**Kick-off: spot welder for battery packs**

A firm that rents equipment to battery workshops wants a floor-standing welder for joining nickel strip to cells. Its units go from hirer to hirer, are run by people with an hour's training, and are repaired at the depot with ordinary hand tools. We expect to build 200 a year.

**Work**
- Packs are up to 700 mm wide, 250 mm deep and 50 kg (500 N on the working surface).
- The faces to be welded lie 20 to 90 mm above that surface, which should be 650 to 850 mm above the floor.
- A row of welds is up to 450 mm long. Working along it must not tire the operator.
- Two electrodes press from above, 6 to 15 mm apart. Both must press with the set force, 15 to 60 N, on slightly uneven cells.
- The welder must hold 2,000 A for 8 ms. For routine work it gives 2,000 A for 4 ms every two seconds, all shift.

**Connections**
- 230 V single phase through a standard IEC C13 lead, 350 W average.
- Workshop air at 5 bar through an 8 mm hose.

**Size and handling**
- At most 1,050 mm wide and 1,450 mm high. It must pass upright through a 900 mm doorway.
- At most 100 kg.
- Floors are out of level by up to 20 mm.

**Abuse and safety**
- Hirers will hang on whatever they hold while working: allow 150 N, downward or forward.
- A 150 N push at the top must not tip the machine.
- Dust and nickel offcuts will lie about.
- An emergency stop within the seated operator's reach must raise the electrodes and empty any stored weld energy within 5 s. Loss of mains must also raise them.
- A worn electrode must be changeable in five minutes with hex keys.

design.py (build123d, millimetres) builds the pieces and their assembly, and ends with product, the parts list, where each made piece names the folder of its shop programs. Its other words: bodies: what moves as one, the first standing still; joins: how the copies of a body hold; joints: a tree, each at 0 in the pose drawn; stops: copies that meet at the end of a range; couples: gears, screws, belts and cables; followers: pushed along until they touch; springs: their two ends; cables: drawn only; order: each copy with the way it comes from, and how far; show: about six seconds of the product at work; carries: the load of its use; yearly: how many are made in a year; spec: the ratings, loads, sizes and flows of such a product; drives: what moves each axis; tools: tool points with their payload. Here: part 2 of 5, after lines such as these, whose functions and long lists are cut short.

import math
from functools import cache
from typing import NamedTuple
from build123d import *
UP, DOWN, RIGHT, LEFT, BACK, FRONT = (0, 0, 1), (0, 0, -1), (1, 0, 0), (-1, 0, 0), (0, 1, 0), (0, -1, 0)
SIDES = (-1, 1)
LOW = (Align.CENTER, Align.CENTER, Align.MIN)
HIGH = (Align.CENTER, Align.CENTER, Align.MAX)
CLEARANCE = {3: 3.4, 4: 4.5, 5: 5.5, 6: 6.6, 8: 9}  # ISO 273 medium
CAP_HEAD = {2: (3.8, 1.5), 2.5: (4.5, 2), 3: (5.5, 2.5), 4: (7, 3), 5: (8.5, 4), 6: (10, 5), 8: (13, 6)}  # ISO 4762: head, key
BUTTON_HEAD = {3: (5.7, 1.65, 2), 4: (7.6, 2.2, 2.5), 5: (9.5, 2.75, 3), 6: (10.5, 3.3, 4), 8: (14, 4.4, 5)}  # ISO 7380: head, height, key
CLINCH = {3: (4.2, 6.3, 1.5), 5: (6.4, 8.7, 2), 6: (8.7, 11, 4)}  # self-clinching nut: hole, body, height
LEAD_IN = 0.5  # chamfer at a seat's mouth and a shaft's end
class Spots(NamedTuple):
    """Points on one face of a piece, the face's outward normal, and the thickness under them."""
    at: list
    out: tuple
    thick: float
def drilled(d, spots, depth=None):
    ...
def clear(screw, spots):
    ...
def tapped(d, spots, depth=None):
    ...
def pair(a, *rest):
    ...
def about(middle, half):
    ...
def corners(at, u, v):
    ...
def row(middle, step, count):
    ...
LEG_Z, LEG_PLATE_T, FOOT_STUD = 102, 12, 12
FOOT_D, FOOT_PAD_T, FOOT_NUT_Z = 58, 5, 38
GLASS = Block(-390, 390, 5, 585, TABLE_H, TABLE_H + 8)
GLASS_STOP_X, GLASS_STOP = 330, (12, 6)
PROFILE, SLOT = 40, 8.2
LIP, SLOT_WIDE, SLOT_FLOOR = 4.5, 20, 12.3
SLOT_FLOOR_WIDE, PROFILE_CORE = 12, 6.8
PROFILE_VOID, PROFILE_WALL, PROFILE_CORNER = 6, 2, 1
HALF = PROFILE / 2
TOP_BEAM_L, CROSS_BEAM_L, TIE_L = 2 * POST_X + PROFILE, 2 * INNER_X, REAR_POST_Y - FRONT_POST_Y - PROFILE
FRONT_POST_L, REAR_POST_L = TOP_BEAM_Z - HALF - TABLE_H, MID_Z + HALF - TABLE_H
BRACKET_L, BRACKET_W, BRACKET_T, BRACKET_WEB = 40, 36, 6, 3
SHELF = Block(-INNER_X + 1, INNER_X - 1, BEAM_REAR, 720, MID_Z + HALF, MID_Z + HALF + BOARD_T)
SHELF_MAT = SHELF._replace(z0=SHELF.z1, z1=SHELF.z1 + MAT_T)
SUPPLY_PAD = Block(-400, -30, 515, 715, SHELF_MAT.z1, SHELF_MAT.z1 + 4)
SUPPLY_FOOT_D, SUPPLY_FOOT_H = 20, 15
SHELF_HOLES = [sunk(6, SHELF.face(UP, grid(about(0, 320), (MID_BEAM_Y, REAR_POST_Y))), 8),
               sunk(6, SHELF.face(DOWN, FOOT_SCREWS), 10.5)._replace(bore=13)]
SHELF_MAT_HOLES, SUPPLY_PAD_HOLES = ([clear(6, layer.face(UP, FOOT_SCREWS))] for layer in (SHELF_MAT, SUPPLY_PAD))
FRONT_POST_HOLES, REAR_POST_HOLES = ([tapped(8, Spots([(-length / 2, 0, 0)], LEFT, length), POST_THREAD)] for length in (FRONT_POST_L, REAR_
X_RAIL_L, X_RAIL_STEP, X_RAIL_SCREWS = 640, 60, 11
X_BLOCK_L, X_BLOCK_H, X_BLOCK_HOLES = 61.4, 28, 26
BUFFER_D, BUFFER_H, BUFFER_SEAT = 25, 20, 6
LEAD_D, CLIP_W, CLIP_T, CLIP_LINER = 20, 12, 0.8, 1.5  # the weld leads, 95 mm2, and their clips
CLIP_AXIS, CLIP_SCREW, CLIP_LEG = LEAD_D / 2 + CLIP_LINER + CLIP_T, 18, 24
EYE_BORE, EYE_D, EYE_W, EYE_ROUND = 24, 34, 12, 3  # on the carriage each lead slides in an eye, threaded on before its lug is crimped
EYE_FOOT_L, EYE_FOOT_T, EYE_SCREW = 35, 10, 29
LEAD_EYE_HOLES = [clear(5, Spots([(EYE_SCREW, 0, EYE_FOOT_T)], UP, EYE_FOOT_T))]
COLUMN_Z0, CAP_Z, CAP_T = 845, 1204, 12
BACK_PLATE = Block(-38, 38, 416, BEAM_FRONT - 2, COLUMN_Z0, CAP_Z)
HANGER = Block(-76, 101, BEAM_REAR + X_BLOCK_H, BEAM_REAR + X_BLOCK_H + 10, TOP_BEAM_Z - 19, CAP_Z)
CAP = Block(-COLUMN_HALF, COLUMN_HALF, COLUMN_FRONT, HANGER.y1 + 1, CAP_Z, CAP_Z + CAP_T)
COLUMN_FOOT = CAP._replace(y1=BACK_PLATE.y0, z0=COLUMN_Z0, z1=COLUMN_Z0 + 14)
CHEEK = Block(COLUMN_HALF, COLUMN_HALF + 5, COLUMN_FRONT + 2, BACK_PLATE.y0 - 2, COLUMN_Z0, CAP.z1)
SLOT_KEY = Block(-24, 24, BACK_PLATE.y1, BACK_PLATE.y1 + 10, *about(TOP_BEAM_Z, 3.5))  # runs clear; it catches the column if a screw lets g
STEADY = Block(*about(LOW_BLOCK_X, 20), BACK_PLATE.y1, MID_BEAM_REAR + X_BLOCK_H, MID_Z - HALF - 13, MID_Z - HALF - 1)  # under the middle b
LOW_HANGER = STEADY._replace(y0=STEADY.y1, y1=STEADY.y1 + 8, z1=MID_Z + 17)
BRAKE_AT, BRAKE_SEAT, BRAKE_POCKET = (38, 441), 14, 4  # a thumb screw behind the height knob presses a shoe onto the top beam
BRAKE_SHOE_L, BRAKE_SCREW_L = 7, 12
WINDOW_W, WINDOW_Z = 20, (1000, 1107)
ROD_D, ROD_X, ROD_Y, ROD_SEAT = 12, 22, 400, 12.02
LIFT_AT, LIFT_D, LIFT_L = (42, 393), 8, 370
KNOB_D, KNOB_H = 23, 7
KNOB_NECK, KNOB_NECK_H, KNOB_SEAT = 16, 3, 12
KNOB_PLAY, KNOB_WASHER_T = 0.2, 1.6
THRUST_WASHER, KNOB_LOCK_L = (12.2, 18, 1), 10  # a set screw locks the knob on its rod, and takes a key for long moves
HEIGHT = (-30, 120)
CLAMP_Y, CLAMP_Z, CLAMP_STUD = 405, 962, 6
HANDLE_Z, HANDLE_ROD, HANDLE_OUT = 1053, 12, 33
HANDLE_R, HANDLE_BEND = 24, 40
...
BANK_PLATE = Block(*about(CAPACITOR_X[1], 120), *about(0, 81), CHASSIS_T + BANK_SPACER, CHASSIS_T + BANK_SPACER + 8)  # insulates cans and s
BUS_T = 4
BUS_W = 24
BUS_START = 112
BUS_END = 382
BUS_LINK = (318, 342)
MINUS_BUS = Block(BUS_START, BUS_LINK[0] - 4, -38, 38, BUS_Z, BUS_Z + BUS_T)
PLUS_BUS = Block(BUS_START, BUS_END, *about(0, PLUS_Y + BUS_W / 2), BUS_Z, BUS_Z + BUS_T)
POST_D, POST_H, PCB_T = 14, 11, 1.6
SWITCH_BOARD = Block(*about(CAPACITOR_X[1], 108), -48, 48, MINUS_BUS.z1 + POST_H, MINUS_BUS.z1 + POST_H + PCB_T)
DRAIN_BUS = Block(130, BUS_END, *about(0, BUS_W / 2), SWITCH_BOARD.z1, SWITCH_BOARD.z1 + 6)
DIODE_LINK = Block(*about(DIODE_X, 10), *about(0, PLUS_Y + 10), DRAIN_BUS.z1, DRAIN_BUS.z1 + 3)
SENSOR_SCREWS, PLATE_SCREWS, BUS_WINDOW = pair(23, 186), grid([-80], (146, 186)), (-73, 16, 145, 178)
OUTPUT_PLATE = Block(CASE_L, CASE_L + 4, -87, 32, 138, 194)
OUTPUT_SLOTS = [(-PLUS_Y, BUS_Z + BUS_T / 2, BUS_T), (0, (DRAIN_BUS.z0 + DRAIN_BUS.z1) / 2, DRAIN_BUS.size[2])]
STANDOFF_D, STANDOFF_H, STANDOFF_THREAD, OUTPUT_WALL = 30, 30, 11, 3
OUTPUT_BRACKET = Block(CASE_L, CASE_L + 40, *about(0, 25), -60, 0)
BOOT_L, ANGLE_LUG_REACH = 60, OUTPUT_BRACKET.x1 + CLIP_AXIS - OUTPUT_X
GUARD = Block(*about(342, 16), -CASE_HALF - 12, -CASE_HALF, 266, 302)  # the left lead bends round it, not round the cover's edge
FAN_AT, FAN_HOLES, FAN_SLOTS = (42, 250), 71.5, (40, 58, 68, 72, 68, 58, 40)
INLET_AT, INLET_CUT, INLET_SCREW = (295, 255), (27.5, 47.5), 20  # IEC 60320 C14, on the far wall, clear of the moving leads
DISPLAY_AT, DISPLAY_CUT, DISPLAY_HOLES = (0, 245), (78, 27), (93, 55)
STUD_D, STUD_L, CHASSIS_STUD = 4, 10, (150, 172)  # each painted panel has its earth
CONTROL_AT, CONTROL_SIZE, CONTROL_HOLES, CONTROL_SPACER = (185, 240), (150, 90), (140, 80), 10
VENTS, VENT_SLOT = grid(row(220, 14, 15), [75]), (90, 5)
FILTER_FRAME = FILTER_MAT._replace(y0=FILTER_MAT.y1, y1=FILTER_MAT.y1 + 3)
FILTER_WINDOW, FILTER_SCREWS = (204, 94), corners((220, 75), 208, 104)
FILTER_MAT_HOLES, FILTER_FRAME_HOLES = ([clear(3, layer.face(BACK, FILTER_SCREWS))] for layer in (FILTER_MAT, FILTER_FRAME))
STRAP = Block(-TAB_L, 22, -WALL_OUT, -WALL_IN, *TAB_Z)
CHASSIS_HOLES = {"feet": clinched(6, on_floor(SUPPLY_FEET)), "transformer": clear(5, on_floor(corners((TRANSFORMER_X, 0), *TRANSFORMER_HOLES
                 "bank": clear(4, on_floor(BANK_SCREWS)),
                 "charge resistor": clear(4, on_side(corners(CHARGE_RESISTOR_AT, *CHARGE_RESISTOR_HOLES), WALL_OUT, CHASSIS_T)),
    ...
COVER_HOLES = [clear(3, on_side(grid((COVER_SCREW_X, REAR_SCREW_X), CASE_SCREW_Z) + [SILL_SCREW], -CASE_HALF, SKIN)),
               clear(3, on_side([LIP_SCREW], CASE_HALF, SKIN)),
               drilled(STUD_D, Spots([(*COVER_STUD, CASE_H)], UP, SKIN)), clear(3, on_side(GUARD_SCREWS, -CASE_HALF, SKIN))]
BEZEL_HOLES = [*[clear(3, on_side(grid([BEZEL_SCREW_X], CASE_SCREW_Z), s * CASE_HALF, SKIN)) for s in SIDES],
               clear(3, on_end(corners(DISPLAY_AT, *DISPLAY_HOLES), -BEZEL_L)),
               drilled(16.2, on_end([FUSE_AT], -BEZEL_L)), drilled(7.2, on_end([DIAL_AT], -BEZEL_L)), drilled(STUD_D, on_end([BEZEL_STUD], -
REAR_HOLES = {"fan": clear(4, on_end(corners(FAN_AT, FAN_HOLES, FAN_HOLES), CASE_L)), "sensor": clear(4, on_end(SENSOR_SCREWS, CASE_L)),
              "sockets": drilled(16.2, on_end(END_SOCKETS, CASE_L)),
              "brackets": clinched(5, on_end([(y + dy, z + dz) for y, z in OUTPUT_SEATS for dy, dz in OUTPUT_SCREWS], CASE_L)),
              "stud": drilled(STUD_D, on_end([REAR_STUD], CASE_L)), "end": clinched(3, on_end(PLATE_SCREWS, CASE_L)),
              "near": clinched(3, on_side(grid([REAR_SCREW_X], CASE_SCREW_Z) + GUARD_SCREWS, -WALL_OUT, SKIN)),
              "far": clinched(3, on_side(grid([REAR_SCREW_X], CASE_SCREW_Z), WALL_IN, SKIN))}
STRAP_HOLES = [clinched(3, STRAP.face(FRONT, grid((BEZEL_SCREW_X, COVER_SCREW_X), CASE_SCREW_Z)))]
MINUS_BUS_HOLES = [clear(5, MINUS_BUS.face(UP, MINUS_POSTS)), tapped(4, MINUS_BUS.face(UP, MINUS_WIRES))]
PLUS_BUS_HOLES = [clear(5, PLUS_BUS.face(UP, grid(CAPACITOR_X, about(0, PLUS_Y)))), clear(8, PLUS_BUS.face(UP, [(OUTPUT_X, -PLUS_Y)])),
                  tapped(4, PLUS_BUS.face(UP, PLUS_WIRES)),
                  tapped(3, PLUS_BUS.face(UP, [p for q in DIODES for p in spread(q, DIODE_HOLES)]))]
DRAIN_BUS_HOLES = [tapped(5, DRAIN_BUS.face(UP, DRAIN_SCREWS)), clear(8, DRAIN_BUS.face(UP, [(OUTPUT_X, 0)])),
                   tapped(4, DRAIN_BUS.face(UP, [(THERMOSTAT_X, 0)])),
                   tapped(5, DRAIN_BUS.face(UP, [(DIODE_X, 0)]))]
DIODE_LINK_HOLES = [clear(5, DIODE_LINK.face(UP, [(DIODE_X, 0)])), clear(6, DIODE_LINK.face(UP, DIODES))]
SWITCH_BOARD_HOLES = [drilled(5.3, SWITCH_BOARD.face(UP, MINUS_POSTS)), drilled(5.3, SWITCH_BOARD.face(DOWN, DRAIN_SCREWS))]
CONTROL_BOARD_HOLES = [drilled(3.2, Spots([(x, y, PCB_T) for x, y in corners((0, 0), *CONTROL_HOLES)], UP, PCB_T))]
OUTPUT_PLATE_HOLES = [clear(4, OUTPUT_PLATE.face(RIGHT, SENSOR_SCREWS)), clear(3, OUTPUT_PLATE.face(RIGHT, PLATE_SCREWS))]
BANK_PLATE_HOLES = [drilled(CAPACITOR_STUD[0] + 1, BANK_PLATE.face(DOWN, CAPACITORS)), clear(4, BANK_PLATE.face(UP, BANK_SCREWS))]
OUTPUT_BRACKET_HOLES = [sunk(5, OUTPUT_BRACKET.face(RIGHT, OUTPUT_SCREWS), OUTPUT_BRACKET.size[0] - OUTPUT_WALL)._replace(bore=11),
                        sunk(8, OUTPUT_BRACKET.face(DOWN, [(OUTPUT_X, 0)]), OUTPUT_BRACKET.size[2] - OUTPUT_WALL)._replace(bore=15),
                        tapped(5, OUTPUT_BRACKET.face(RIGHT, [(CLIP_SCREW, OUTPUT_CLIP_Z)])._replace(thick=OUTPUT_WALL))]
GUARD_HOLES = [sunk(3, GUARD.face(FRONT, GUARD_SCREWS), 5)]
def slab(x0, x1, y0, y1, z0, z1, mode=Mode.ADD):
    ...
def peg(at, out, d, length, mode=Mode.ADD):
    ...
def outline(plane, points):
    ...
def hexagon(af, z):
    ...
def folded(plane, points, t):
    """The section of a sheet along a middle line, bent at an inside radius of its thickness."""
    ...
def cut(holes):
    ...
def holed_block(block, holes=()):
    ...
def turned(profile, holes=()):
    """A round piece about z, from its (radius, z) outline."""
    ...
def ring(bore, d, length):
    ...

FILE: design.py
# ================================================================ bridge
def profile_section():
    """The outline of the slotted profile, and its four corner voids."""
    flank = [(SLOT / 2, HALF), (SLOT / 2, HALF - LIP), (SLOT_WIDE / 2, HALF - LIP), (SLOT_WIDE / 2, HALF - SLOT_FLOOR + (SLOT_WIDE - SLOT_FLOOR_WIDE) / 2),
             (SLOT_FLOOR_WIDE / 2, HALF - SLOT_FLOOR)]
    side = [(HALF - PROFILE_CORNER, HALF), *flank, *[(-u, v) for u, v in flank[::-1]], (PROFILE_CORNER - HALF, HALF)]
    near, far = HALF - PROFILE_WALL - PROFILE_VOID, HALF - PROFILE_WALL
    void = [(near, near), (far, near), (far, far), (near, far)]
    quarters = [(1, 0), (0, 1), (-1, 0), (0, -1)]
    return [(c * u - s * v, s * u + c * v) for c, s in quarters for u, v in side], [[(c * u - s * v, s * u + c * v) for u, v in void] for c, s in quarters]


def slotted_profile(length, holes=()):
    rim, voids = profile_section()
    with BuildPart() as part:
        with BuildSketch(Plane.YZ):
            Polygon(*rim, align=None)
            for void in voids:
                Polygon(*void, align=None, mode=Mode.SUBTRACT)
            Circle(PROFILE_CORE / 2, mode=Mode.SUBTRACT)
        extrude(amount=length / 2, both=True)
        cut([h._replace(blind=False) for h in holes])  # the core is open already
    return part.part


def make_front_post():
    return slotted_profile(FRONT_POST_L, FRONT_POST_HOLES)


def make_rear_post():
    return slotted_profile(REAR_POST_L, REAR_POST_HOLES)


def make_top_beam():
    return slotted_profile(TOP_BEAM_L)


def make_cross_beam():
    return slotted_profile(CROSS_BEAM_L)


def make_side_tie():
    return slotted_profile(TIE_L)


def make_shelf():
    return holed_block(SHELF, SHELF_HOLES)


def make_shelf_mat():
    return holed_block(SHELF_MAT, SHELF_MAT_HOLES)


def make_supply_pad():
    return holed_block(SUPPLY_PAD, SUPPLY_PAD_HOLES)


# ================================================================ column
def make_back_plate():
    with BuildPart() as part:
        Box(*BACK_PLATE.size, align=LOW)
        with BuildSketch(Plane.XZ):
            with Locations((0, sum(WINDOW_Z) / 2 - BACK_PLATE.z0)):
                SlotOverall(WINDOW_Z[1] - WINDOW_Z[0], WINDOW_W, rotation=90)
        extrude(amount=BACK_PLATE.size[1], both=True, mode=Mode.SUBTRACT)
        cut(BACK_PLATE_HOLES)
    return part.part


def make_column_cap():
    return holed_block(CAP, CAP_HOLES)


def make_column_foot():
    return holed_block(COLUMN_FOOT, COLUMN_FOOT_HOLES)


def make_cheek():
    with BuildPart() as part:
        Box(*CHEEK.size, align=LOW)
        with BuildSketch(Plane.YZ):  # the clamp's stud ends the height's travel in this slot
            with Locations(CHEEK.own(0, CLAMP_Y, CLAMP_Z + sum(HEIGHT) / 2)[1:]):
                SlotOverall(HEIGHT[1] - HEIGHT[0] + CLAMP_STUD, CLEARANCE[CLAMP_STUD], rotation=90)
        extrude(amount=CHEEK.size[0], both=True, mode=Mode.SUBTRACT)
        cut(CHEEK_HOLES)
    return part.part


def make_hanger():
    return holed_block(HANGER, HANGER_HOLES)


def make_lead_eye():  # it stands on z = 0, the lead runs along y and the screw stands at +x
    with BuildPart() as part:
        with BuildSketch(Plane.XZ) as sketch:
            Rectangle(EYE_FOOT_L, EYE_FOOT_T, align=Align.MIN)
            with Locations((0, EYE_D / 2)):
                Circle(EYE_D / 2)
            fillet(sketch.vertices().sort_by_distance((EYE_D / 2, EYE_FOOT_T, 0))[0], EYE_ROUND)
            with Locations((0, EYE_D / 2)):
                Circle(EYE_BORE / 2, mode=Mode.SUBTRACT)
        extrude(amount=EYE_W / 2, both=True)
        fillet(part.edges().filter_by(GeomType.CIRCLE).filter_by(lambda e: math.isclose(e.radius, EYE_BORE / 2)), EYE_ROUND)
        cut(LEAD_EYE_HOLES)
    return part.part


def make_low_hanger():
    return holed_block(LOW_HANGER, LOW_HANGER_HOLES)


def make_slot_key():
    return holed_block(SLOT_KEY, SLOT_KEY_HOLES)


def make_steady_plate():
    return holed_block(STEADY, STEADY_HOLES)


def pin_profile(d, length, edge):
    return [(0, 0), (d / 2 - edge, 0), (d / 2, edge), (d / 2, length - edge), (d / 2 - edge, length), (0, length)]


BRAKE_SHOE_PROFILE = pin_profile(BRAKE_SEAT - 0.1, BRAKE_SHOE_L, LEAD_IN)


def make_brake_shoe():
    return turned(BRAKE_SHOE_PROFILE)


def make_guide_rod():
    with BuildPart() as part:
        Cylinder(ROD_D / 2, CAP.z1 - COLUMN_Z0, align=LOW)
        chamfer(part.edges().filter_by(GeomType.CIRCLE), LEAD_IN)
    return part.part


KNOB_Z, KNOB_JOURNAL, KNOB_TOP = CAP.z1 + THRUST_WASHER[2], THRUST_WASHER[2] + CAP_T + KNOB_PLAY, KNOB_NECK_H + KNOB_H
KNOB_PROFILE = [(0, -KNOB_JOURNAL), (KNOB_SEAT / 2 - 0.35, -KNOB_JOURNAL), (KNOB_SEAT / 2 - 0.03, 0.3 - KNOB_JOURNAL), (KNOB_SEAT / 2 - 0.03, 0),
                (KNOB_NECK / 2, 0), (KNOB_NECK / 2, KNOB_NECK_H),
                (KNOB_D / 2 - 0.6, KNOB_NECK_H), (KNOB_D / 2, KNOB_NECK_H + 0.6), (KNOB_D / 2, KNOB_TOP - 0.6), (KNOB_D / 2 - 0.6, KNOB_TOP), (0, KNOB_TOP)]
KNOB_HOLES = [tapped(LIFT_D, Spots([(0, 0, -KNOB_JOURNAL)], DOWN, KNOB_JOURNAL + KNOB_TOP))]


def make_height_knob():
    return turned(KNOB_PROFILE, KNOB_HOLES)


HANDLE_KNEE = Vector(HANDLE_OUT + HANDLE_R * math.sin(math.radians(HANDLE_BEND)), 0, -HANDLE_R * (1 - math.cos(math.radians(HANDLE_BEND))))
HANDLE_WAY = Vector(math.cos(math.radians(HANDLE_BEND)), 0, -math.sin(math.radians(HANDLE_BEND)))
HANDLE_END = HANDLE_KNEE + HANDLE_WAY * HANDLE_REACH


def make_handle_foot():
    return holed_block(HANDLE_FOOT, HANDLE_FOOT_HOLES)


def make_handle_arm():
    with BuildPart() as part:
        with BuildLine() as path:
            Line((0, 0, 0), (HANDLE_OUT, 0, 0))
            TangentArc((HANDLE_OUT, 0, 0), HANDLE_KNEE, tangent=RIGHT)
            Line(HANDLE_KNEE, HANDLE_END)
        with BuildSketch(Plane.YZ):
            Circle(HANDLE_ROD / 2)
        sweep(path=path.wire())
    return part.part


GRIP_SWELL = GRIP_L - GRIP_D / 2
GRIP_HOLES = [tapped(HANDLE_ROD, Spots([(0, 0, 0)], DOWN, GRIP_L), GRIP_ON + 3)]


def make_handle_grip():
    with BuildPart() as part:
        with BuildSketch(Plane.XZ):
            with BuildLine():
                Polyline((0, GRIP_L), (0, 0), (GRIP_SHANK / 2, 0), (GRIP_SHANK / 2, GRIP_SHANK_L), (GRIP_D / 2, GRIP_SWELL - 6), (GRIP_D / 2, GRIP_SWELL))
                CenterArc((0, GRIP_SWELL), GRIP_D / 2, 0, 90)
            make_face()
        revolve(axis=Axis.Z)
        cut(GRIP_HOLES)
    return part.part


# ================================================================ head
def make_height_slider():
    return holed_block(SLIDER, SLIDER_HOLES)


def make_head_plate():
    return holed_block(HEAD_PLATE, HEAD_PLATE_HOLES)


def make_top_plate():
    return holed_block(TOP_PLATE, TOP_PLATE_HOLES)


def make_stroke_slide():
    top, deep = SLIDE.size[2], SLIDE.size[1]
    with BuildPart() as part:
        Box(*SLIDE.size, align=LOW)
        slab(*about(0, TEE_NECK / 2), -deep, deep, top - TEE_LIP, top, Mode.SUBTRACT)
        slab(*about(0, TEE_WIDE / 2), -deep, deep, top - TEE_LIP - TEE_H, top - TEE_LIP, Mode.SUBTRACT)
        cut(SLIDE_HOLES)
    return part.part


JOINT_HEAD = SLIDE.z1 - TEE_LIP - ROD_END_Z
JOINT_STUD, JOINT_RELIEF, JOINT_FLANGE = 10, 2, 4
JOINT_PROFILE = [(0, JOINT_HEAD - TEE_H + TEE_PLAY), (TEE_WIDE / 2 - 1, JOINT_HEAD - TEE_H + TEE_PLAY), (TEE_WIDE / 2 - 1, JOINT_HEAD - TEE_PLAY),
                 (TEE_NECK / 2 - 0.5, JOINT_HEAD - TEE_PLAY),
                 (TEE_NECK / 2 - 0.5, -JOINT_FLANGE), (TEE_WIDE / 2 - 1, -JOINT_FLANGE), (TEE_WIDE / 2 - 1, 0), (2.3, 0), (2.3, JOINT_RELIEF),
                 (3, JOINT_RELIEF), (3, JOINT_STUD - 0.7), (2.3, JOINT_STUD), (0, JOINT_STUD)]
JOINT_HOLES = [drilled(2.5, Spots([(0, 0.5 - TEE_NECK / 2, -JOINT_FLANGE - 3)], FRONT, TEE_NECK - 1))]  # for a tommy bar


def make_floating_joint():
    return turned(JOINT_PROFILE, JOINT_HOLES)


def make_stop_lug():
    return holed_block(STOP_LUG, STOP_LUG_HOLES)


STOP_NUT_PROFILE = pin_profile(STOP_NUT_D, STOP_NUT_H, 0.6)
STOP_NUT_HOLES = [tapped(5, Spots([(0, 0, STOP_NUT_H)], UP, STOP_NUT_H))]


def make_stop_nut():
    return turned(STOP_NUT_PROFILE, STOP_NUT_HOLES)


def make_spring_block():
    with BuildPart() as part:
        Box(*SPRING_BLOCK.size, align=LOW)
        with Locations(*ADJUSTER_SEATS.at):
            Cylinder(BUSH_CORE / 2, SPRING_BLOCK.z1 - BUSH_Z, align=HIGH, mode=Mode.SUBTRACT)
            Cylinder(BALL_BUSH_SEAT / 2, SPRING_BLOCK.z1 - BUSH_Z - REAMER_SHORT, align=HIGH, mode=Mode.SUBTRACT)
        for s in SIDES:
            with BuildSketch(Plane.YZ.offset(s * PLUNGER_X)):
                with Locations(SPRING_BLOCK.own(0, PLUNGER_Y, DOG_Z + YIELD / 2)[1:]):
                    SlotCenterToCenter(YIELD, DOG_SLOT, rotation=90)
            extrude(amount=s * SPRING_BLOCK.x1, mode=Mode.SUBTRACT)
        cut([ADJUSTER_SEATS, *SPRING_BLOCK_HOLES])
    return part.part


PLUNGER_L, PLUNGER_R = COLLAR_Z - NEEDLE_ARM.z1 + PLUNGER_IN, PLUNGER_D / 2 - 0.005  # h6
PLUNGER_PROFILE = [(0, -PLUNGER_L), (PLUNGER_R - 0.4, -PLUNGER_L), (PLUNGER_R, 0.4 - PLUNGER_L), (PLUNGER_R, 0), (COLLAR_D / 2, 0), (COLLAR_D / 2, COLLAR_H),
                   (PILOT_D / 2, COLLAR_H),
                   (PILOT_D / 2, COLLAR_H + PILOT_H - 1), (PILOT_D / 2 - 1, COLLAR_H + PILOT_H), (0, COLLAR_H + PILOT_H)]
PLUNGER_HOLES = [tapped(4, Spots([(0, 0, -PLUNGER_L)], DOWN, PLUNGER_L), 9.5),
                 tapped(3, Spots([(COLLAR_D / 2, 0, DOG_Z - COLLAR_Z)], RIGHT, COLLAR_D), DOG_THREAD + 2)]


def make_plunger():
    return turned(PLUNGER_PROFILE, PLUNGER_HOLES)


def make_needle_spring():
    return ring(SPRING_D - 2 * SPRING_WIRE, SPRING_D, SPRING_FITTED)


ADJUSTER_L, ADJUSTER_SOCKET = ADJUSTER_Z[1] - ADJUSTER_Z[0], COLLAR_Z + COLLAR_H + SPRING_FITTED - ADJUSTER_Z[0]
ADJUSTER_PROFILE = [(0, 0), (ADJUSTER_D / 2 - 0.7, 0), (ADJUSTER_D / 2, 0.7), (ADJUSTER_D / 2, ADJUSTER_L - ADJUSTER_HEAD_H),
                    (ADJUSTER_HEAD / 2, ADJUSTER_L - ADJUSTER_HEAD_H),
                    (ADJUSTER_HEAD / 2, ADJUSTER_L - 0.5), (ADJUSTER_HEAD / 2 - 0.5, ADJUSTER_L), (0, ADJUSTER_L)]


def make_force_adjuster():
    with BuildPart() as part:
        revolve(outline(Plane.XZ, ADJUSTER_PROFILE), Axis.Z)
        Cylinder(ADJUSTER_BORE / 2, ADJUSTER_SOCKET, align=LOW, mode=Mode.SUBTRACT)
    return part.part


def make_left_needle_arm():
    return holed_block(NEEDLE_ARM, needle_arm_holes(-1))


def make_right_needle_arm():
    return holed_block(NEEDLE_ARM, needle_arm_holes(1))


def make_left_electrode_block():
    return holed_block(ELECTRODE_BLOCK, electrode_block_holes(-1))


def make_right_electrode_block():
    return holed_block(ELECTRODE_BLOCK, electrode_block_holes(1))


def needle_holder(side):
    room = HOLDER.hand(side)
    rim = [(HOLDER.x0, HOLDER.z0), (HOLDER_NOSE[0], HOLDER.z0), (HOLDER_NOSE[1], ELECTRODE_BLOCK.z0), (HOLDER.x1, ELECTRODE_BLOCK.z0), (HOLDER.x1, HOLDER.z1),
           (HOLDER.x0, HOLDER.z1)]
    with BuildPart() as part:
        with BuildSketch(Plane.XZ):
            with BuildLine():
                Polyline(*[room.own(side * x, 0, z)[::2] for x, z in rim], close=True)
            make_face()
            fillet([v for v in vertices() if abs(v.X - room.own(side * HOLDER_NOSE[1], 0, 0)[0]) < 0.01], 4)
            with Locations(room.own(side * (HOLDER_SCREW_X - HOLDER_SHIFT / 2), 0, HOLDER_MID)[::2]):  # sets the gap between the needles
                SlotCenterToCenter(HOLDER_SHIFT, CLEARANCE[5], mode=Mode.SUBTRACT)
        extrude(amount=HOLDER.size[1] / 2, both=True)
        peg(room.own(side * NEEDLE_X, NEEDLE_Y, HOLDER.z0), UP, NEEDLE_D, HOLDER.size[2], Mode.SUBTRACT)
        cut(holder_holes(side))
    return part.part


def make_left_needle_holder():
    return needle_holder(-1)


def make_right_needle_holder():
    return needle_holder(1)


def make_needle_clamp():
    wide, thick, high = NEEDLE_CLAMP.size
    with BuildPart() as part:
        Box(*NEEDLE_CLAMP.size, align=LOW)
        slab(-wide / 2, wide / 2 - CLAMP_HEEL, thick / 2 - CLAMP_SLIT, thick / 2, 0, high, Mode.SUBTRACT)
        peg(NEEDLE_CLAMP.own(NEEDLE_X, NEEDLE_Y, NEEDLE_CLAMP.z0), UP, NEEDLE_D, NEEDLE_CLAMP.size[2], Mode.SUBTRACT)
        cut(NEEDLE_CLAMP_HOLES)
    return part.part


def make_needle_leaf():
    return holed_block(LEAF)


def make_terminal_insulator():
    with BuildPart() as part:
        Box(*INSULATOR.size, align=LOW)
        with Locations(INSULATOR.own(INSULATOR.origin.X, INSULATOR.y0, TERMINAL_MID)):
            Box(INSULATOR.size[0], 2 * (TERMINAL.y1 - INSULATOR.y0), INSULATOR_GROOVE, mode=Mode.SUBTRACT)
        cut(INSULATOR_HOLES)
    return part.part


def make_left_terminal():
    return holed_block(TERMINAL, terminal_holes(-1))


def make_right_terminal():
    return holed_block(TERMINAL, terminal_holes(1))


def make_sense_box():
    w, d, h = SENSE_BOX.size
    with BuildPart() as part:
        Box(w, d, h, align=LOW)
        with BuildSketch(Plane.XZ.offset(d / 2)) as pocket:
            with Locations((0, h / 2)):
                Rectangle(w - 2 * BOX_WALL, h - 2 * BOX_WALL)
            for x, _, z in SENSE_BOX_HOLES[0].at:  # bosses for the lid's screws
                with Locations((math.copysign(w / 2, x), 0)):
                    Rectangle(w - 2 * abs(x) + BOX_BOSS, 2 * z + BOX_BOSS, mode=Mode.SUBTRACT)
            fillet(pocket.vertices(), BOX_R)
        extrude(amount=BOX_FLOOR - d, mode=Mode.SUBTRACT)
        cut(SENSE_BOX_HOLES)
    return part.part


def make_sense_lid():
    return holed_block(SENSE_LID, SENSE_LID_HOLES)


# ================================================================ air
def make_air_plate():
    return holed_block(AIR_PLATE, AIR_PLATE_HOLES)


def make_regulator_bracket():
    mid = HANGER_T / 2
    with BuildPart() as part:
        extrude(folded(Plane.YZ, [(-HANGER_NOSE, mid), (REGULATOR_BACK - mid, mid), (REGULATOR_BACK - mid, HANGER_H)], HANGER_T), HANGER_W / 2, both=True)
        cut(REGULATOR_BRACKET_HOLES)
    return part.part

# ================================================================ supply
def make_supply_chassis():
    y, z = WALL_OUT - CHASSIS_T / 2, CHASSIS_T / 2
    with BuildPart() as part:
        extrude(folded(Plane.YZ.offset(SEAM), [(-y, FLANGE), (-y, z), (y, z), (y, WALL_H)], CHASSIS_T), CASE_L - SEAM, dir=RIGHT)
        slab(-TAB_L, SEAM, WALL_IN, WALL_OUT, *TAB_Z)
        with BuildSketch(Plane.XZ.offset(-WALL_IN)):
            with Locations(*VENTS):
                SlotOverall(*VENT_SLOT, rotation=90)
            with Locations(INLET_AT):
                RectangleRounded(*INLET_CUT, 2)
        extrude(amount=-CHASSIS_T, mode=Mode.SUBTRACT)
        cut(CHASSIS_HOLES.values())
    return part.part


def make_supply_cover():
    y, z = CASE_HALF - SKIN / 2, CASE_H - SKIN / 2
    with BuildPart() as part:
        extrude(folded(Plane.YZ.offset(SEAM), [(-y, 0), (-y, z), (y, z), (y, CASE_H - FLANGE)], SKIN), CASE_L - SEAM, dir=RIGHT)
        cut(COVER_HOLES)
    return part.part


BEZEL_RELIEF = 2 * SKIN + 1


def make_supply_bezel():
    x, y, z = SKIN / 2 - BEZEL_L, CASE_HALF - SKIN / 2, SKIN / 2
    with BuildPart() as part:
        extrude(folded(Plane.XY.offset(BEZEL_RELIEF), [(0, -y), (x, -y), (x, y), (0, y)], SKIN), CASE_H - 2 * BEZEL_RELIEF, dir=UP)
        extrude(folded(Plane.XZ, [(0, z), (x, z), (x, CASE_H - z), (0, CASE_H - z)], SKIN), CASE_HALF - BEZEL_RELIEF, both=True)
        with Locations((-BEZEL_L, *DISPLAY_AT)):
            Box(4 * SKIN, *DISPLAY_CUT, mode=Mode.SUBTRACT)
        cut(BEZEL_HOLES)
    return part.part


def make_supply_rear_panel():
    x, near, far = CASE_L - SKIN / 2, SKIN / 2 - WALL_OUT, WALL_IN - SKIN / 2
    with BuildPart() as part:
        extrude(folded(Plane.XY.offset(REAR_Z[0]), [(CASE_L - FLANGE, near), (x, near), (x, far), (CASE_L - FLANGE, far)], SKIN), REAR_Z[1] - REAR_Z[0], dir=UP)
        slab(REAR_IN, CASE_L, *about(0, REAR_APRON[1]), REAR_APRON[0], REAR_Z[0])
        slab(REAR_IN, CASE_L, *BUS_WINDOW, Mode.SUBTRACT)
        with BuildSketch(Plane.YZ.offset(REAR_IN)):
            for z, length in zip(row(FAN_AT[1], 10, len(FAN_SLOTS)), FAN_SLOTS):
                with Locations((FAN_AT[0], z)):
                    SlotOverall(length, 7)
        extrude(amount=SKIN, mode=Mode.SUBTRACT)
        cut(REAR_HOLES.values())
    return part.part


def make_bezel_strap():
    return holed_block(STRAP, STRAP_HOLES)


def make_bank_plate():
    return holed_block(BANK_PLATE, BANK_PLATE_HOLES)


def make_output_bracket():
    deep, length, high = OUTPUT_BRACKET.size
    with BuildPart() as part:
        with BuildSketch(Plane.XZ), Locations((0, high / 2)):
            RectangleRounded(deep, high, 2 * OUTPUT_WALL)
            RectangleRounded(deep - 2 * OUTPUT_WALL, high - 2 * OUTPUT_WALL, OUTPUT_WALL, mode=Mode.SUBTRACT)
        extrude(amount=length / 2, both=True)
        cut(OUTPUT_BRACKET_HOLES)
    return part.part


def make_filter_frame():
    with BuildPart() as part:
        Box(*FILTER_FRAME.size, align=LOW)
        with BuildSketch(Plane.XZ):
            with Locations((0, FILTER_FRAME.size[2] / 2)):
                RectangleRounded(*FILTER_WINDOW, 3)
        extrude(amount=FILTER_FRAME.size[1], both=True, mode=Mode.SUBTRACT)
        cut(FILTER_FRAME_HOLES)
    return part.part


def make_lead_guard():
    with BuildPart() as part:
        with BuildSketch():
            SlotOverall(*GUARD.size[:2])
        extrude(amount=GUARD.size[2])
        cut(GUARD_HOLES)
    return part.part


def make_minus_busbar():
    return holed_block(MINUS_BUS, MINUS_BUS_HOLES)


def make_plus_busbar():
    inner, outer = about(PLUS_Y, BUS_W / 2)
    rim = [(BUS_START, -outer), (BUS_END, -outer), (BUS_END, -inner), (BUS_LINK[1], -inner), (BUS_LINK[1], outer), (BUS_START, outer), (BUS_START, inner),
           (BUS_LINK[0], inner), (BUS_LINK[0], -inner), (BUS_START, -inner)]
    with BuildPart() as part:
        with BuildSketch() as sketch:
            Polygon(*[PLUS_BUS.own(x, y, 0)[:2] for x, y in rim], align=None)
            fillet(sketch.vertices(), 2)
        extrude(amount=BUS_T)
        cut(PLUS_BUS_HOLES)
    return part.part


def make_drain_busbar():
    return holed_block(DRAIN_BUS, DRAIN_BUS_HOLES)


def make_diode_link():
    return holed_block(DIODE_LINK, DIODE_LINK_HOLES)


POST_PROFILE, POST_HOLES = pin_profile(POST_D, POST_H, 0.3), [clear(5, Spots([(0, 0, POST_H)], UP, POST_H))]


def make_source_post():
    return turned(POST_PROFILE, POST_HOLES)


def make_output_plate():
    with BuildPart() as part:
        Box(*OUTPUT_PLATE.size, align=LOW)
        with BuildSketch(Plane.YZ):
            for y, z, t in OUTPUT_SLOTS:
                with Locations(OUTPUT_PLATE.own(0, y, z)[1:]):
                    SlotCenterToCenter(BUS_W, t + 1)
        extrude(amount=OUTPUT_PLATE.size[0], both=True, mode=Mode.SUBTRACT)
        cut(OUTPUT_PLATE_HOLES)
    return part.part


def make_switch_board():
    return holed_block(SWITCH_BOARD, SWITCH_BOARD_HOLES)


def make_control_board():
    with BuildPart() as part:
        Box(*CONTROL_SIZE, PCB_T, align=LOW)
        cut(CONTROL_BOARD_HOLES)
    return part.part


# ================================================================ standard parts
@cache
def make_cap_screw(d, length):
    head, key = CAP_HEAD[d]
    with BuildPart() as part:
        Cylinder(head / 2, d, align=LOW)
        Cylinder(d / 2, length, align=HIGH)
        extrude(hexagon(key, d), -0.55 * d, mode=Mode.SUBTRACT)
    return part.part


@cache
def make_button_screw(d, length, flange=0):
    head, height, key = BUTTON_HEAD[d]
    with BuildPart() as part:
        with BuildSketch(Plane.XZ):
            with BuildLine():
                Polyline((0.2 * head, height), (0, height), (0, -length), (d / 2, -length), (d / 2, 0), (head / 2, 0), (head / 2, 0.15 * height))
                RadiusArc((0.2 * head, height), (head / 2, 0.15 * height), 0.6 * head)
            make_face()
        revolve(axis=Axis.Z)
        if flange:
            Cylinder(flange / 2, 1.4, align=LOW)
        extrude(hexagon(key, height), -0.6 * height, mode=Mode.SUBTRACT)
    return part.part


@cache
def make_tapping_screw(d, length):
    return turned([(0, -length), (0.1 * d, -length), (d / 2, 0.8 * d - length), (d / 2, 0), (0.95 * d, 0), (0.95 * d, 0.48 * d), (0.62 * d, 0.83 * d),
                   (0, 0.83 * d)])


@cache
def make_nut(d, af, height):
    with BuildPart() as part:
        extrude(hexagon(af, 0), height)
        Cylinder(d / 2, height, align=LOW, mode=Mode.SUBTRACT)
    return part.part


@cache
def make_stud(d, length):
    return turned([(0, -length), (d / 2, -length), (d / 2, 0), (0, 0)])


@cache
def make_clinch_nut(d):
    hole, body, height = CLINCH[d]
    return turned([(d / 2, -0.9), (hole / 2, -0.9), (hole / 2, 0), (body / 2, 0), (body / 2, height), (d / 2, height)])


def make_earth_stud():
    return turned([(0, 0), (STUD_D / 2, 0), (STUD_D / 2, STUD_L - 0.5), (STUD_D / 2 - 0.5, STUD_L), (0, STUD_L)])


def make_adjuster_set_screw():  # its nylon tip ends on z = 0
    with BuildPart() as part:
        revolve(outline(Plane.XZ, [(0, 0), (1, 0), (1, 1), (2, 1), (2, ADJUSTER_LOCK_L), (0, ADJUSTER_LOCK_L)]), Axis.Z)
        extrude(hexagon(2, ADJUSTER_LOCK_L), -2.5, mode=Mode.SUBTRACT)
    return part.part


def make_knob_lock():
    with BuildPart() as part:
        Cylinder(LIFT_D / 2, KNOB_LOCK_L, align=HIGH)
        extrude(hexagon(4, 0), -4, mode=Mode.SUBTRACT)
    return part.part


def make_switch_dog():
    with BuildPart() as part:
        revolve(outline(Plane.XZ, [(0, -DOG_THREAD), (1.5, -DOG_THREAD), (1.5, -1.5), (1.1, -1.5), (1.1, 0), (DOG_D / 2, 0), (DOG_D / 2, DOG_L),
                                   (DOG_HEAD / 2, DOG_L), (DOG_HEAD / 2, DOG_L + 3), (0, DOG_L + 3)]), Axis.Z)
        extrude(hexagon(2, DOG_L + 3), -1.5, mode=Mode.SUBTRACT)
    return part.part


def make_needle():
    return turned([(0, 0), (NEEDLE_TIP / 2, 0), (NEEDLE_D / 2, NEEDLE_CONE), (NEEDLE_D / 2, NEEDLE_L), (0, NEEDLE_L)])


def make_dowel():
    return turned(pin_profile(*TURN_PIN, 0.4))


@cache
def make_slot_nut(d):  # for slot 8; its shoulders lie on z = 0 and the slot runs along x
    half = [(3.9, 1.2), (3.9, 0), (6.75, 0), (6.75, -4), (4.35, -6.4)]
    with BuildPart() as part:
        extrude(outline(Plane.YZ.offset(-8), half + [(-y, z) for y, z in half[::-1]]), 22, dir=RIGHT)
        with Locations((11.65, 0, -5.95)):  # the sprung ball that keeps it where it is put
            Sphere(1.75)
        Cylinder(d / 2, 20, mode=Mode.SUBTRACT)
    return part.part


def make_corner_bracket():
    toe = BRACKET_T + 1
    with BuildPart() as part:
        extrude(outline(Plane.XZ, [(0, 0), (BRACKET_L, 0), (BRACKET_L, toe), (BRACKET_L - 3, toe), (toe, BRACKET_L - 3), (toe, BRACKET_L), (0, BRACKET_L)]),
                BRACKET_W / 2, both=True)
        slab(BRACKET_T, BRACKET_L, *about(0, BRACKET_W / 2 - BRACKET_WEB), BRACKET_T, BRACKET_L, Mode.SUBTRACT)
        for s in SIDES:  # each web is sunk inside a rim
            extrude(outline(Plane.XZ.offset(s * BRACKET_W / 2), [(4, 4), (BRACKET_L - 4, 4), (4, BRACKET_L - 4)]), -s, dir=FRONT, mode=Mode.SUBTRACT)
        peg((HALF, 0, 0), UP, CLEARANCE[8], BRACKET_T, Mode.SUBTRACT)
        peg((0, 0, HALF), RIGHT, CLEARANCE[8], BRACKET_T, Mode.SUBTRACT)
    return part.part


def make_end_cap():
    with BuildPart() as part:
        with BuildSketch():
            RectangleRounded(PROFILE, PROFILE, 2)
        extrude(amount=3)
        Cylinder(PROFILE_CORE / 2 + 0.02, 10, align=HIGH)
    return part.part


def make_levelling_foot():
    r = FOOT_D / 2
    with BuildPart() as part:
        revolve(outline(Plane.XZ, [(0, FOOT_PAD_T), (r, FOOT_PAD_T), (r, 12), (r - 4, 16), (12, 29), (FOOT_STUD / 2, 29), (FOOT_STUD / 2, 130), (0, 130)]),
                Axis.Z)
        extrude(hexagon(18, 29), 7)
    return part.part


def make_foot_pad():
    return turned([(0, 0), (FOOT_D / 2 - 1, 0), (FOOT_D / 2, 1), (FOOT_D / 2, FOOT_PAD_T), (0, FOOT_PAD_T)])


def make_glass():
    with BuildPart() as part:
        with BuildSketch():
            RectangleRounded(*GLASS.size[:2], 4)
        extrude(amount=GLASS.size[2])
        chamfer(part.edges().group_by(Axis.Z)[-1], 0.8)
    return part.part


def make_glass_stop():
    return turned([(0, -GLASS_STOP[1]), (0.42 * GLASS_STOP[0], -GLASS_STOP[1]), (GLASS_STOP[0] / 2, 0), (0, 0)])


def rail_section(height, waist, play):
    w = 7.5 + play
    half = [(w, -play), (w, 0.45 * height), (waist / 2 + play, 0.58 * height), (waist / 2 + play, 0.68 * height), (w, 0.8 * height), (w, height + play)]
    return outline(Plane.YZ, half + [(-y, z) for y, z in half[::-1]])


def profile_rail(length, height, waist, holes):
    with BuildPart() as part:
        extrude(rail_section(height, waist, 0), length / 2, both=True)
        cut([holes])
    return part.part


def rail_block(length, steel, width, top, gap, rail, waist, holes):
    with BuildPart() as part:
        slab(*about(0, steel / 2), *about(0, width / 2), gap, top)
        slab(*about(0, length / 2), *about(0, width / 2 - 0.5), gap, top - 0.8)  # end caps with their wipers
        extrude(rail_section(rail, waist, 0.15), length / 2, both=True, mode=Mode.SUBTRACT)
        with Locations(*holes.at):
            Cylinder(holes.d / 2, holes.depth, align=HIGH, mode=Mode.SUBTRACT)
    return part.part


X_RAIL_HOLES = clear(4, Spots([(x, 0, 15) for x in row(0, X_RAIL_STEP, X_RAIL_SCREWS)], UP, 15))._replace(bore=7.5, sink=5.3)
X_BLOCK_THREADS = tapped(4, Spots([(x, y, X_BLOCK_H) for x, y in corners((0, 0), X_BLOCK_HOLES, X_BLOCK_HOLES)], UP, 5))
Z_RAIL_HOLES = drilled(3.5, Spots([(x, 0, 10) for x in row(0, Z_RAIL_STEP, 3)], UP, 10))._replace(bore=6, sink=4.5)
Z_BLOCK_THREADS = tapped(3, Spots([(x, y, Z_BLOCK_H) for x, y in corners((0, 0), Z_BLOCK_HOLES, Z_BLOCK_HOLES)], UP, 4.5))


def make_traverse_rail():
    return profile_rail(X_RAIL_L, 15, 11, X_RAIL_HOLES)


def make_traverse_block():
    return rail_block(X_BLOCK_L, 39.4, 34, X_BLOCK_H, 4.3, 15, 11, X_BLOCK_THREADS)


def make_stroke_rail():
    return profile_rail(Z_RAIL_L, 10, 12.5, Z_RAIL_HOLES)


def make_stroke_block():
    return rail_block(58.8, 43.4, 32, Z_BLOCK_H, 4, 10, 12.5, Z_BLOCK_THREADS)


def make_buffer():
    return turned([(3.3, 0), (BUFFER_D / 2, 0), (BUFFER_D / 2, BUFFER_H), (6, BUFFER_H), (6, BUFFER_SEAT), (3.3, BUFFER_SEAT)])


def make_thumb_screw():
    return turned([(0, -BRAKE_SCREW_L), (3, -BRAKE_SCREW_L), (3, 0), (6, 0), (6, 10), (12, 10), (12, 15), (0, 15)])


def make_clamping_lever():
    with BuildPart() as part:
        revolve(outline(Plane.XZ, [(0, -25), (CLAMP_STUD / 2, -25), (CLAMP_STUD / 2, 0), (5, 0), (5, 4), (7, 4), (7, 19), (5, 21), (0, 21)]), Axis.Z)
        extrude(outline(Plane.XZ, [(3, 9), (42, 23), (45, 25), (45, 29), (42, 30), (3, 19)]), 4, both=True)
    return part.part


def make_bush(bore, d, length):
    return ring(bore + 0.04, d, length)


def make_ball_bush():
    with BuildPart() as part:
        Cylinder(BALL_BUSH_D / 2, BALL_BUSH_L, align=LOW)
        chamfer(part.edges().filter_by(GeomType.CIRCLE), 0.8)
        Cylinder(PLUNGER_D / 2 + 0.02, BALL_BUSH_L, align=LOW, mode=Mode.SUBTRACT)
    return part.part


def make_lead_clip():  # it lies on z = 0, the lead runs along y and the screw stands at +x
    with BuildPart() as part:
        with BuildSketch(Plane.XZ):
            Rectangle(CLIP_LEG, 2 * CLIP_T, align=Align.MIN)
            with Locations((0, CLIP_AXIS)):
                Circle(CLIP_AXIS)
                Circle(CLIP_AXIS - CLIP_T, mode=Mode.SUBTRACT)
        extrude(amount=CLIP_W / 2, both=True)
        fillet(part.edges().filter_by(Axis.Z).group_by(Axis.X)[-1], 0.4 * CLIP_W)
        peg((CLIP_SCREW, 0, 0), UP, 5.3, 2 * CLIP_T, Mode.SUBTRACT)
    return part.part


def make_clip_liner():
    with BuildPart() as part:
        with BuildSketch(Plane.XZ):
            with Locations((0, CLIP_AXIS)):
                Circle(CLIP_AXIS - CLIP_T)
                Circle(LEAD_D / 2, mode=Mode.SUBTRACT)
        extrude(amount=CLIP_W / 2 + 1.2, both=True)
    return part.part


def make_tube_clip():  # it sticks on z = 0, and two tubes run along y
    with BuildPart() as part:
        with BuildSketch(Plane.XZ):
            Rectangle(2 * TUBE_STEP + 3, TUBE_AXIS + 2, align=(Align.CENTER, Align.MIN))
            with Locations(*pair(TUBE_STEP / 2, TUBE_AXIS)):
                Circle(AIR_TUBE / 2, mode=Mode.SUBTRACT)
        extrude(amount=TUBE_CLIP_L / 2, both=True)
    return part.part


CYLINDER_ENDS = tapped(5, Spots([(x, y, 0) for x, y in corners((0, 0), CYLINDER_HOLES, CYLINDER_HOLES)], DOWN, 10))
CYLINDER_PORTS = tapped(5, Spots([(0, -CYLINDER_E / 2, z) for z in (CYLINDER_PORT, CYLINDER_L - CYLINDER_PORT)], FRONT, 4.5))
CYLINDER_ROD_THREAD = tapped(6, Spots([(0, 0, CYLINDER_L + CYLINDER_ROD_OUT)], UP, 12))


def make_cylinder_body():
    cap = 2 * CYLINDER_PORT
    with BuildPart() as part:
        for z, side, height in ((0, CYLINDER_E, cap), (cap, CYLINDER_E - 0.6, CYLINDER_L - 2 * cap), (CYLINDER_L - cap, CYLINDER_E, cap)):
            with BuildSketch(Plane.XY.offset(z)):
                RectangleRounded(side, side, 4)
            extrude(amount=height)
        with Locations((0, 0, CYLINDER_L / 2)), GridLocations(CYLINDER_E, 1, 2, 1):  # grooves for sensors
            Box(6, 5.2, CYLINDER_L - 2 * cap, mode=Mode.SUBTRACT)
        with Locations(*CYLINDER_ENDS.at):
            Cylinder(2.1, CYLINDER_L, align=LOW, mode=Mode.SUBTRACT)
        peg((0, 0, cap), UP, 10.2, CYLINDER_L, Mode.SUBTRACT)
        cut([CYLINDER_ENDS, CYLINDER_PORTS])
    return part.part


def make_cylinder_rod():
    top = CYLINDER_L + CYLINDER_ROD_OUT
    with BuildPart() as part:
        peg((0, 0, top), DOWN, 10, top - 2 * CYLINDER_PORT)
        for s in SIDES:  # flats for a spanner
            slab(s * 4.5, s * 6, -5, 5, top - 5, top, Mode.SUBTRACT)
        cut([CYLINDER_ROD_THREAD])
    return part.part


ELBOW_OUT, ELBOW_D = (21, 0, 13), 12.8


def make_cylinder_elbow():
    with BuildPart() as part:
        extrude(hexagon(8, 0), 4)
        peg((0, 0, 0), DOWN, 5, 4)
        peg((0, 0, 4), UP, ELBOW_D, ELBOW_OUT[2] - 4 + ELBOW_D / 2)
        fillet(part.edges().group_by(Axis.Z)[-1], 2)
        peg((0, 0, ELBOW_OUT[2]), RIGHT, ELBOW_D - 1, ELBOW_OUT[0] - 2.5)
        peg(ELBOW_OUT, LEFT, AIR_TUBE + 4, 2.5)  # release collar
        peg(ELBOW_OUT, LEFT, AIR_TUBE + 0.1, 17, Mode.SUBTRACT)
    return part.part


FITTING_L = 21


def make_fitting(tube):
    with BuildPart() as part:
        extrude(hexagon(16, 0), 5.5)
        revolve(outline(Plane.XZ, [(0, -7), (G14[0] / 2, -7), (G14[0] / 2, 0), (tube / 2 + 2.9, 0), (tube / 2 + 2.9, 17), (tube / 2 + 1, 17),
                                   (tube / 2 + 1, 19), (tube / 2 + 2.7, 19), (tube / 2 + 2.7, FITTING_L), (0, FITTING_L)]), Axis.Z)
        peg((0, 0, FITTING_L), DOWN, tube + 0.1, 18, Mode.SUBTRACT)
        peg((0, 0, -7), UP, tube - 2, 12, Mode.SUBTRACT)
    return part.part


def make_silencer():
    with BuildPart() as part:
        extrude(hexagon(13, 0), 7)
        revolve(outline(Plane.XZ, [(0, -6), (G18[0] / 2, -6), (G18[0] / 2, 9), (6.5, 9), (6.5, 16), (5, 17), (2, 17), (2, 26), (0, 26)]), Axis.Z)
        extrude(hexagon(8, 17), 3)  # locks the throttle's needle
        slab(-2, 2, -0.4, 0.4, 24.5, 26, Mode.SUBTRACT)
    return part.part


def port(thread, spots):
    return drilled(thread[0], spots)._replace(kind="tap", pitch=thread[1])


REGULATOR_PORTS = [port(G14, Spots([(s * REGULATOR_BODY / 2, 0, 0)], (s, 0, 0), 9))
                   for s in SIDES] + [port(G18, Spots([(0, -REGULATOR_BODY / 2, 0)], FRONT, 11))]
BOWL_SEAT = port((22, 1.5), Spots([(0, 0, -20)], DOWN, 8))
VALVE_PORTS = [port(G14, Spots([(-VALVE_TALL / 2, 0, 0)], LEFT, 10)), port(G18, Spots([(-VALVE_TALL / 2, 0, z) for z in about(0, VALVE_EXHAUST)], LEFT, 7)),
               port(G14, Spots([(VALVE_TALL / 2, 0, z) for z in about(0, VALVE_OUTLET)], RIGHT, 10))]


def make_regulator_body():
    with BuildPart() as part:
        slab(*about(0, REGULATOR_BODY / 2), *about(0, REGULATOR_BODY / 2), -20, REGULATOR_TOP)
        chamfer(part.edges().filter_by(Axis.Z), 7)
        peg((0, 0, REGULATOR_TOP), UP, REGULATOR_NECK, 11)
        peg((0, 0, REGULATOR_TOP + 11), UP, 26, 31)
        with Locations((0, 0, REGULATOR_TOP + 14)), PolarLocations(13.6, 12):  # flutes of the setting knob
            Cylinder(1.5, 28, align=LOW, mode=Mode.SUBTRACT)
        cut([*REGULATOR_PORTS, BOWL_SEAT])
    return part.part


def make_regulator_bowl():
    with BuildPart() as part:
        revolve(outline(Plane.XZ, [(0, -12), (11, -12), (11, -20), (13, -20), (13, -48), (15.5, -50), (15.5, -68), (13, -72), (5, -79), (5, -84), (2.5, -84),
                                   (2.5, -94), (0, -94)]), Axis.Z)
        with Locations((0, 0, -60)), PolarLocations(15.5, 18):  # ribs of the grip ring
            Box(1.6, 2.4, 14, mode=Mode.SUBTRACT)
    return part.part


def make_gauge_case():
    with BuildPart() as part:
        extrude(hexagon(14, 0), 8)
        revolve(outline(Plane.XZ, [(0, -10), (G18[0] / 2, -10), (G18[0] / 2, 8), (18, 8), (19.5, 10), (19.5, 30), (17, 30), (17, 26), (0, 26)]), Axis.Z)
    return part.part


def make_gauge_dial():
    with BuildPart() as part:
        peg((0, 0, 26), UP, 34, 1)
        with Locations((0, 0, 27)), PolarLocations(14, 11, -45, 270, endpoint=True):
            Box(4, 0.7, 0.8, mode=Mode.SUBTRACT)
        peg((0, 0, 26), UP, 2, 1, Mode.SUBTRACT)
    return part.part


def make_gauge_pointer():
    with BuildPart() as part:
        extrude(outline(Plane.XY.offset(27), [(-1.5, -8), (1.5, -8), (0.4, 13), (-0.4, 13)]), 0.8, dir=UP)
        peg((0, 0, 27), UP, 5, 1.4)
        peg((0, 0, 26), UP, 2, 1)
    return part.part


def make_valve_body():
    with BuildPart() as part:
        Box(VALVE_TALL, VALVE_T, VALVE_L)
        fillet(part.edges().filter_by(Axis.Z), 1)
        for z in about(0, VALVE_HOLE[1]):
            peg((VALVE_HOLE[0], -VALVE_T / 2, z), BACK, 4.3, VALVE_T, Mode.SUBTRACT)
        cut(VALVE_PORTS)
    return part.part


VALVE_GLAND = (34, 0, -98)


def make_valve_coil():
    z = -VALVE_L / 2
    with BuildPart() as part:
        slab(-17, 17, -10.7, 10.7, z - 22, z)  # pilot
        slab(-11, 16, -9.5, 9.5, z - 24, z - 22)  # seam
        slab(-12, 17, -10.5, 10.5, z - 52, z - 24)  # coil
        slab(17, 18.5, -9, 9, z - 51, z - 27)  # gasket
        slab(18.5, 43, -10, 10, z - 53, z - 26)  # plug
        peg((43, 0, z - 38), RIGHT, 5.5, 2)  # the plug's screw
        peg((0, 0, z - 52), DOWN, 15, 7)
        with Locations((0, 0, z - 53)), PolarLocations(7.7, 10):  # flutes of the coil's nut
            Cylinder(1.2, 6, align=HIGH, mode=Mode.SUBTRACT)
        peg(VALVE_GLAND, UP, 13, 18)
        extrude(Pos(*VALVE_GLAND[:2]) * hexagon(14, VALVE_GLAND[2] + 2), 7)
        peg((14, -10.7, z - 11), FRONT, 5, 1.5)  # hand override
    return part.part


def make_switch_case():
    with BuildPart() as part:
        slab(-9.9, 9.9, -2.9, 7.3, 0, SWITCH_T)
        for x in (-8, 0.8, 8):
            slab(*about(x, 0.25), -9.3, -2.9, 1.6, 4.8)
        for x in about(0, SWITCH_HOLES / 2):
            peg((x, 0, 0), UP, 2.35, SWITCH_T, Mode.SUBTRACT)
        peg((SWITCH_PIN, 7.3, SWITCH_T / 2), FRONT, 2.1, 5.4, Mode.SUBTRACT)
    return part.part


def make_switch_button():
    with BuildPart() as part:
        peg((SWITCH_PIN, SWITCH_FREE - SWITCH_PRESS, SWITCH_T / 2), FRONT, 2, 5.5)
    return part.part


def make_tube_lug(width, t, nose, neck, barrel, length):  # its palm lies on z = 0, the barrel points to +x
    with BuildPart() as part:
        slab(-nose, neck + 2, *about(0, width / 2), 0, t)
        fillet(part.edges().filter_by(Axis.Z), 2)
        peg((neck, 0, barrel / 2 + 0.5), RIGHT, barrel, length)
        peg((0, 0, 0), UP, 8.4, t, Mode.SUBTRACT)
    return part.part


def past_bend(neck, angle, gap):
    """Where a bent lug's barrel begins; it runs along x."""
    return Pos(neck, 0, 0) * Rot(0, -angle, 0) * Pos(gap, 0, 0)


def make_bent_lug(neck, angle, gap):  # its palm lies on z = 0, the barrel rises toward +x
    width, t, nose, _, barrel, length = SMALL_LUG
    with BuildPart() as part:
        slab(-nose, neck, *about(0, width / 2), 0, t)
        fillet(part.edges().filter_by(Axis.Z).group_by(Axis.X)[0], 2)
        with Locations(past_bend(neck, angle, gap)):
            slab(-gap, 2, *about(0, width / 2), 0, t)
            peg((0, 0, barrel / 2 + 0.5), RIGHT, barrel, length)
        peg((0, 0, 0), UP, 8.4, t, Mode.SUBTRACT)
    return part.part


def make_angle_lug():
    t, barrel = BIG_LUG[1], BIG_LUG[4]
    with BuildPart() as part:
        slab(-12, ANGLE_LUG_REACH, *about(0, BUS_W / 2), 0, t)
        peg((ANGLE_LUG_REACH, 0, t), DOWN, barrel, 44)
        peg((0, 0, 0), UP, 8.4, t, Mode.SUBTRACT)
    return part.part


BARREL_END, RESISTOR_LEAD, RESISTOR_L = (16, 0, 2.6), 0.8, 9


def make_ring_terminal(hole):
    with BuildPart() as part:
        peg((0, 0, 0), UP, hole + 2.6, LUG_T)
        slab(0, 7, -1.5, 1.5, 0, LUG_T)
        peg(BARREL_END, LEFT, 5, 10)
        peg((0, 0, 0), UP, hole, LUG_T, Mode.SUBTRACT)
        peg(BARREL_END, LEFT, RESISTOR_LEAD, 6, Mode.SUBTRACT)
    return part.part


def make_sense_resistor():  # its lead is crimped in a lug's barrel, which ends on z = 0
    return turned([(0, -5), (RESISTOR_LEAD / 2, -5), (RESISTOR_LEAD / 2, 0), (1.6, 0), (1.6, RESISTOR_L), (0, RESISTOR_L)])


def make_terminal_strip():
    with BuildPart() as part:
        slab(*about(0, STRIP_L / 2), -4, 4, 0, 4.5)
        with GridLocations(8, 1, 5, 1):
            Box(3.2, 16.5, 13, align=LOW)
        for x in about(0, STRIP_HOLES / 2):
            peg((x, 0, 0), UP, 2.7, 13, Mode.SUBTRACT)
    return part.part


def make_cable_bush():  # its head seats on z = 0; the barb's two halves spring in
    r = BOX_BUSH_HOLE / 2
    with BuildPart() as part:
        revolve(outline(Plane.XZ, [(3, 4), (6, 4), (6, 0), (r - 0.05, 0), (r - 0.05, -BOX_WALL - 0.1), (r + 0.4, -BOX_WALL - 0.1), (r - 0.7, -7), (3, -7)]),
                Axis.Z)
        slab(-r - 1, r + 1, -0.8, 0.8, -7, 0, Mode.SUBTRACT)
    return part.part


PEDAL_PIVOT = (0, PEDAL_L / 2 - 12, 20)


def make_pedal_base():
    with BuildPart() as part:
        with BuildSketch():
            RectangleRounded(PEDAL_W, PEDAL_L, 9)
        extrude(amount=9)
        slab(*about(0, PEDAL_W / 2 - 7), PEDAL_L / 2 - 24, PEDAL_L / 2 - 2, 9, 27)
        peg((-PEDAL_W / 2 + 3, *PEDAL_PIVOT[1:]), RIGHT, 4, PEDAL_W - 6)
        peg((0, PEDAL_L / 2 - 2, 14), BACK, 11, 12)
    return part.part


def make_pedal_treadle():
    half, length = PEDAL_W / 2 - 3, PEDAL_L / 2 - 1
    side = [(half - PEDAL_TAPER[0], -length), (half, PEDAL_TAPER[1] - length), (half, length)]
    with BuildPart() as part:
        extrude(outline(Plane.XY.offset(15), side + [(-x, y) for x, y in side[::-1]]), PEDAL_H - 15, dir=UP)
        fillet(part.edges().filter_by(Axis.Z), 7)
        fillet(part.edges().group_by(Axis.Z)[-1], 3)
        slab(*about(0, half - PEDAL_TAPER[0] - 3), 4 - length, length, 15, PEDAL_H - 4, Mode.SUBTRACT)
        slab(*about(0, half - 3), PEDAL_TAPER[1] - length, length, 15, PEDAL_H - 4, Mode.SUBTRACT)
        for y0, y1 in TREAD_ROWS:
            with Locations((0, (y0 + y1) / 2, PEDAL_H)), GridLocations(TREAD_STEP, 1, 15, 1):
                Box(1.6, y1 - y0, 2, mode=Mode.SUBTRACT)
        peg((-half, *PEDAL_PIVOT[1:]), RIGHT, 4.2, 2 * half, Mode.SUBTRACT)
    return part.part


def make_supply_foot():
    r, floor = SUPPLY_FOOT_D / 2, FOOT_THREAD - SUPPLY_FOOT_H
    return turned([(0, FOOT_STUD_L), (3, FOOT_STUD_L), (3, 0), (r, 0), (r - 1.5, -SUPPLY_FOOT_H), (3, -SUPPLY_FOOT_H), (3, floor), (0, floor)])


TRANSFORMER_THREADS = tapped(5, Spots([(x, y, 0) for x, y in corners((0, 0), *TRANSFORMER_HOLES)], DOWN, 8))
CAPACITOR_THREADS = tapped(5, Spots([(0, y, CAPACITOR_H + CAPACITOR_POST) for y in about(0, CAPACITOR_SPAN / 2)], UP, 10))


def make_transformer():
    w, d, h = TRANSFORMER
    with BuildPart() as part:
        slab(*about(0, w / 2), -20, 20, 20, h - 18)  # windings
        slab(*about(0, w / 2 - 4), -38, 38, 26, h - 24)
        fillet(part.edges().filter_by(Axis.Z), 1.5)
        slab(-28, 28, *about(0, d / 2), 4, h - 6)  # core
        slab(-10, 10, -40, 40, h - 6, h)  # terminals
        for s in SIDES:
            slab(s * 28, s * w / 2, *about(0, d / 2), 0, 8)  # feet
        cut([TRANSFORMER_THREADS])
    return part.part
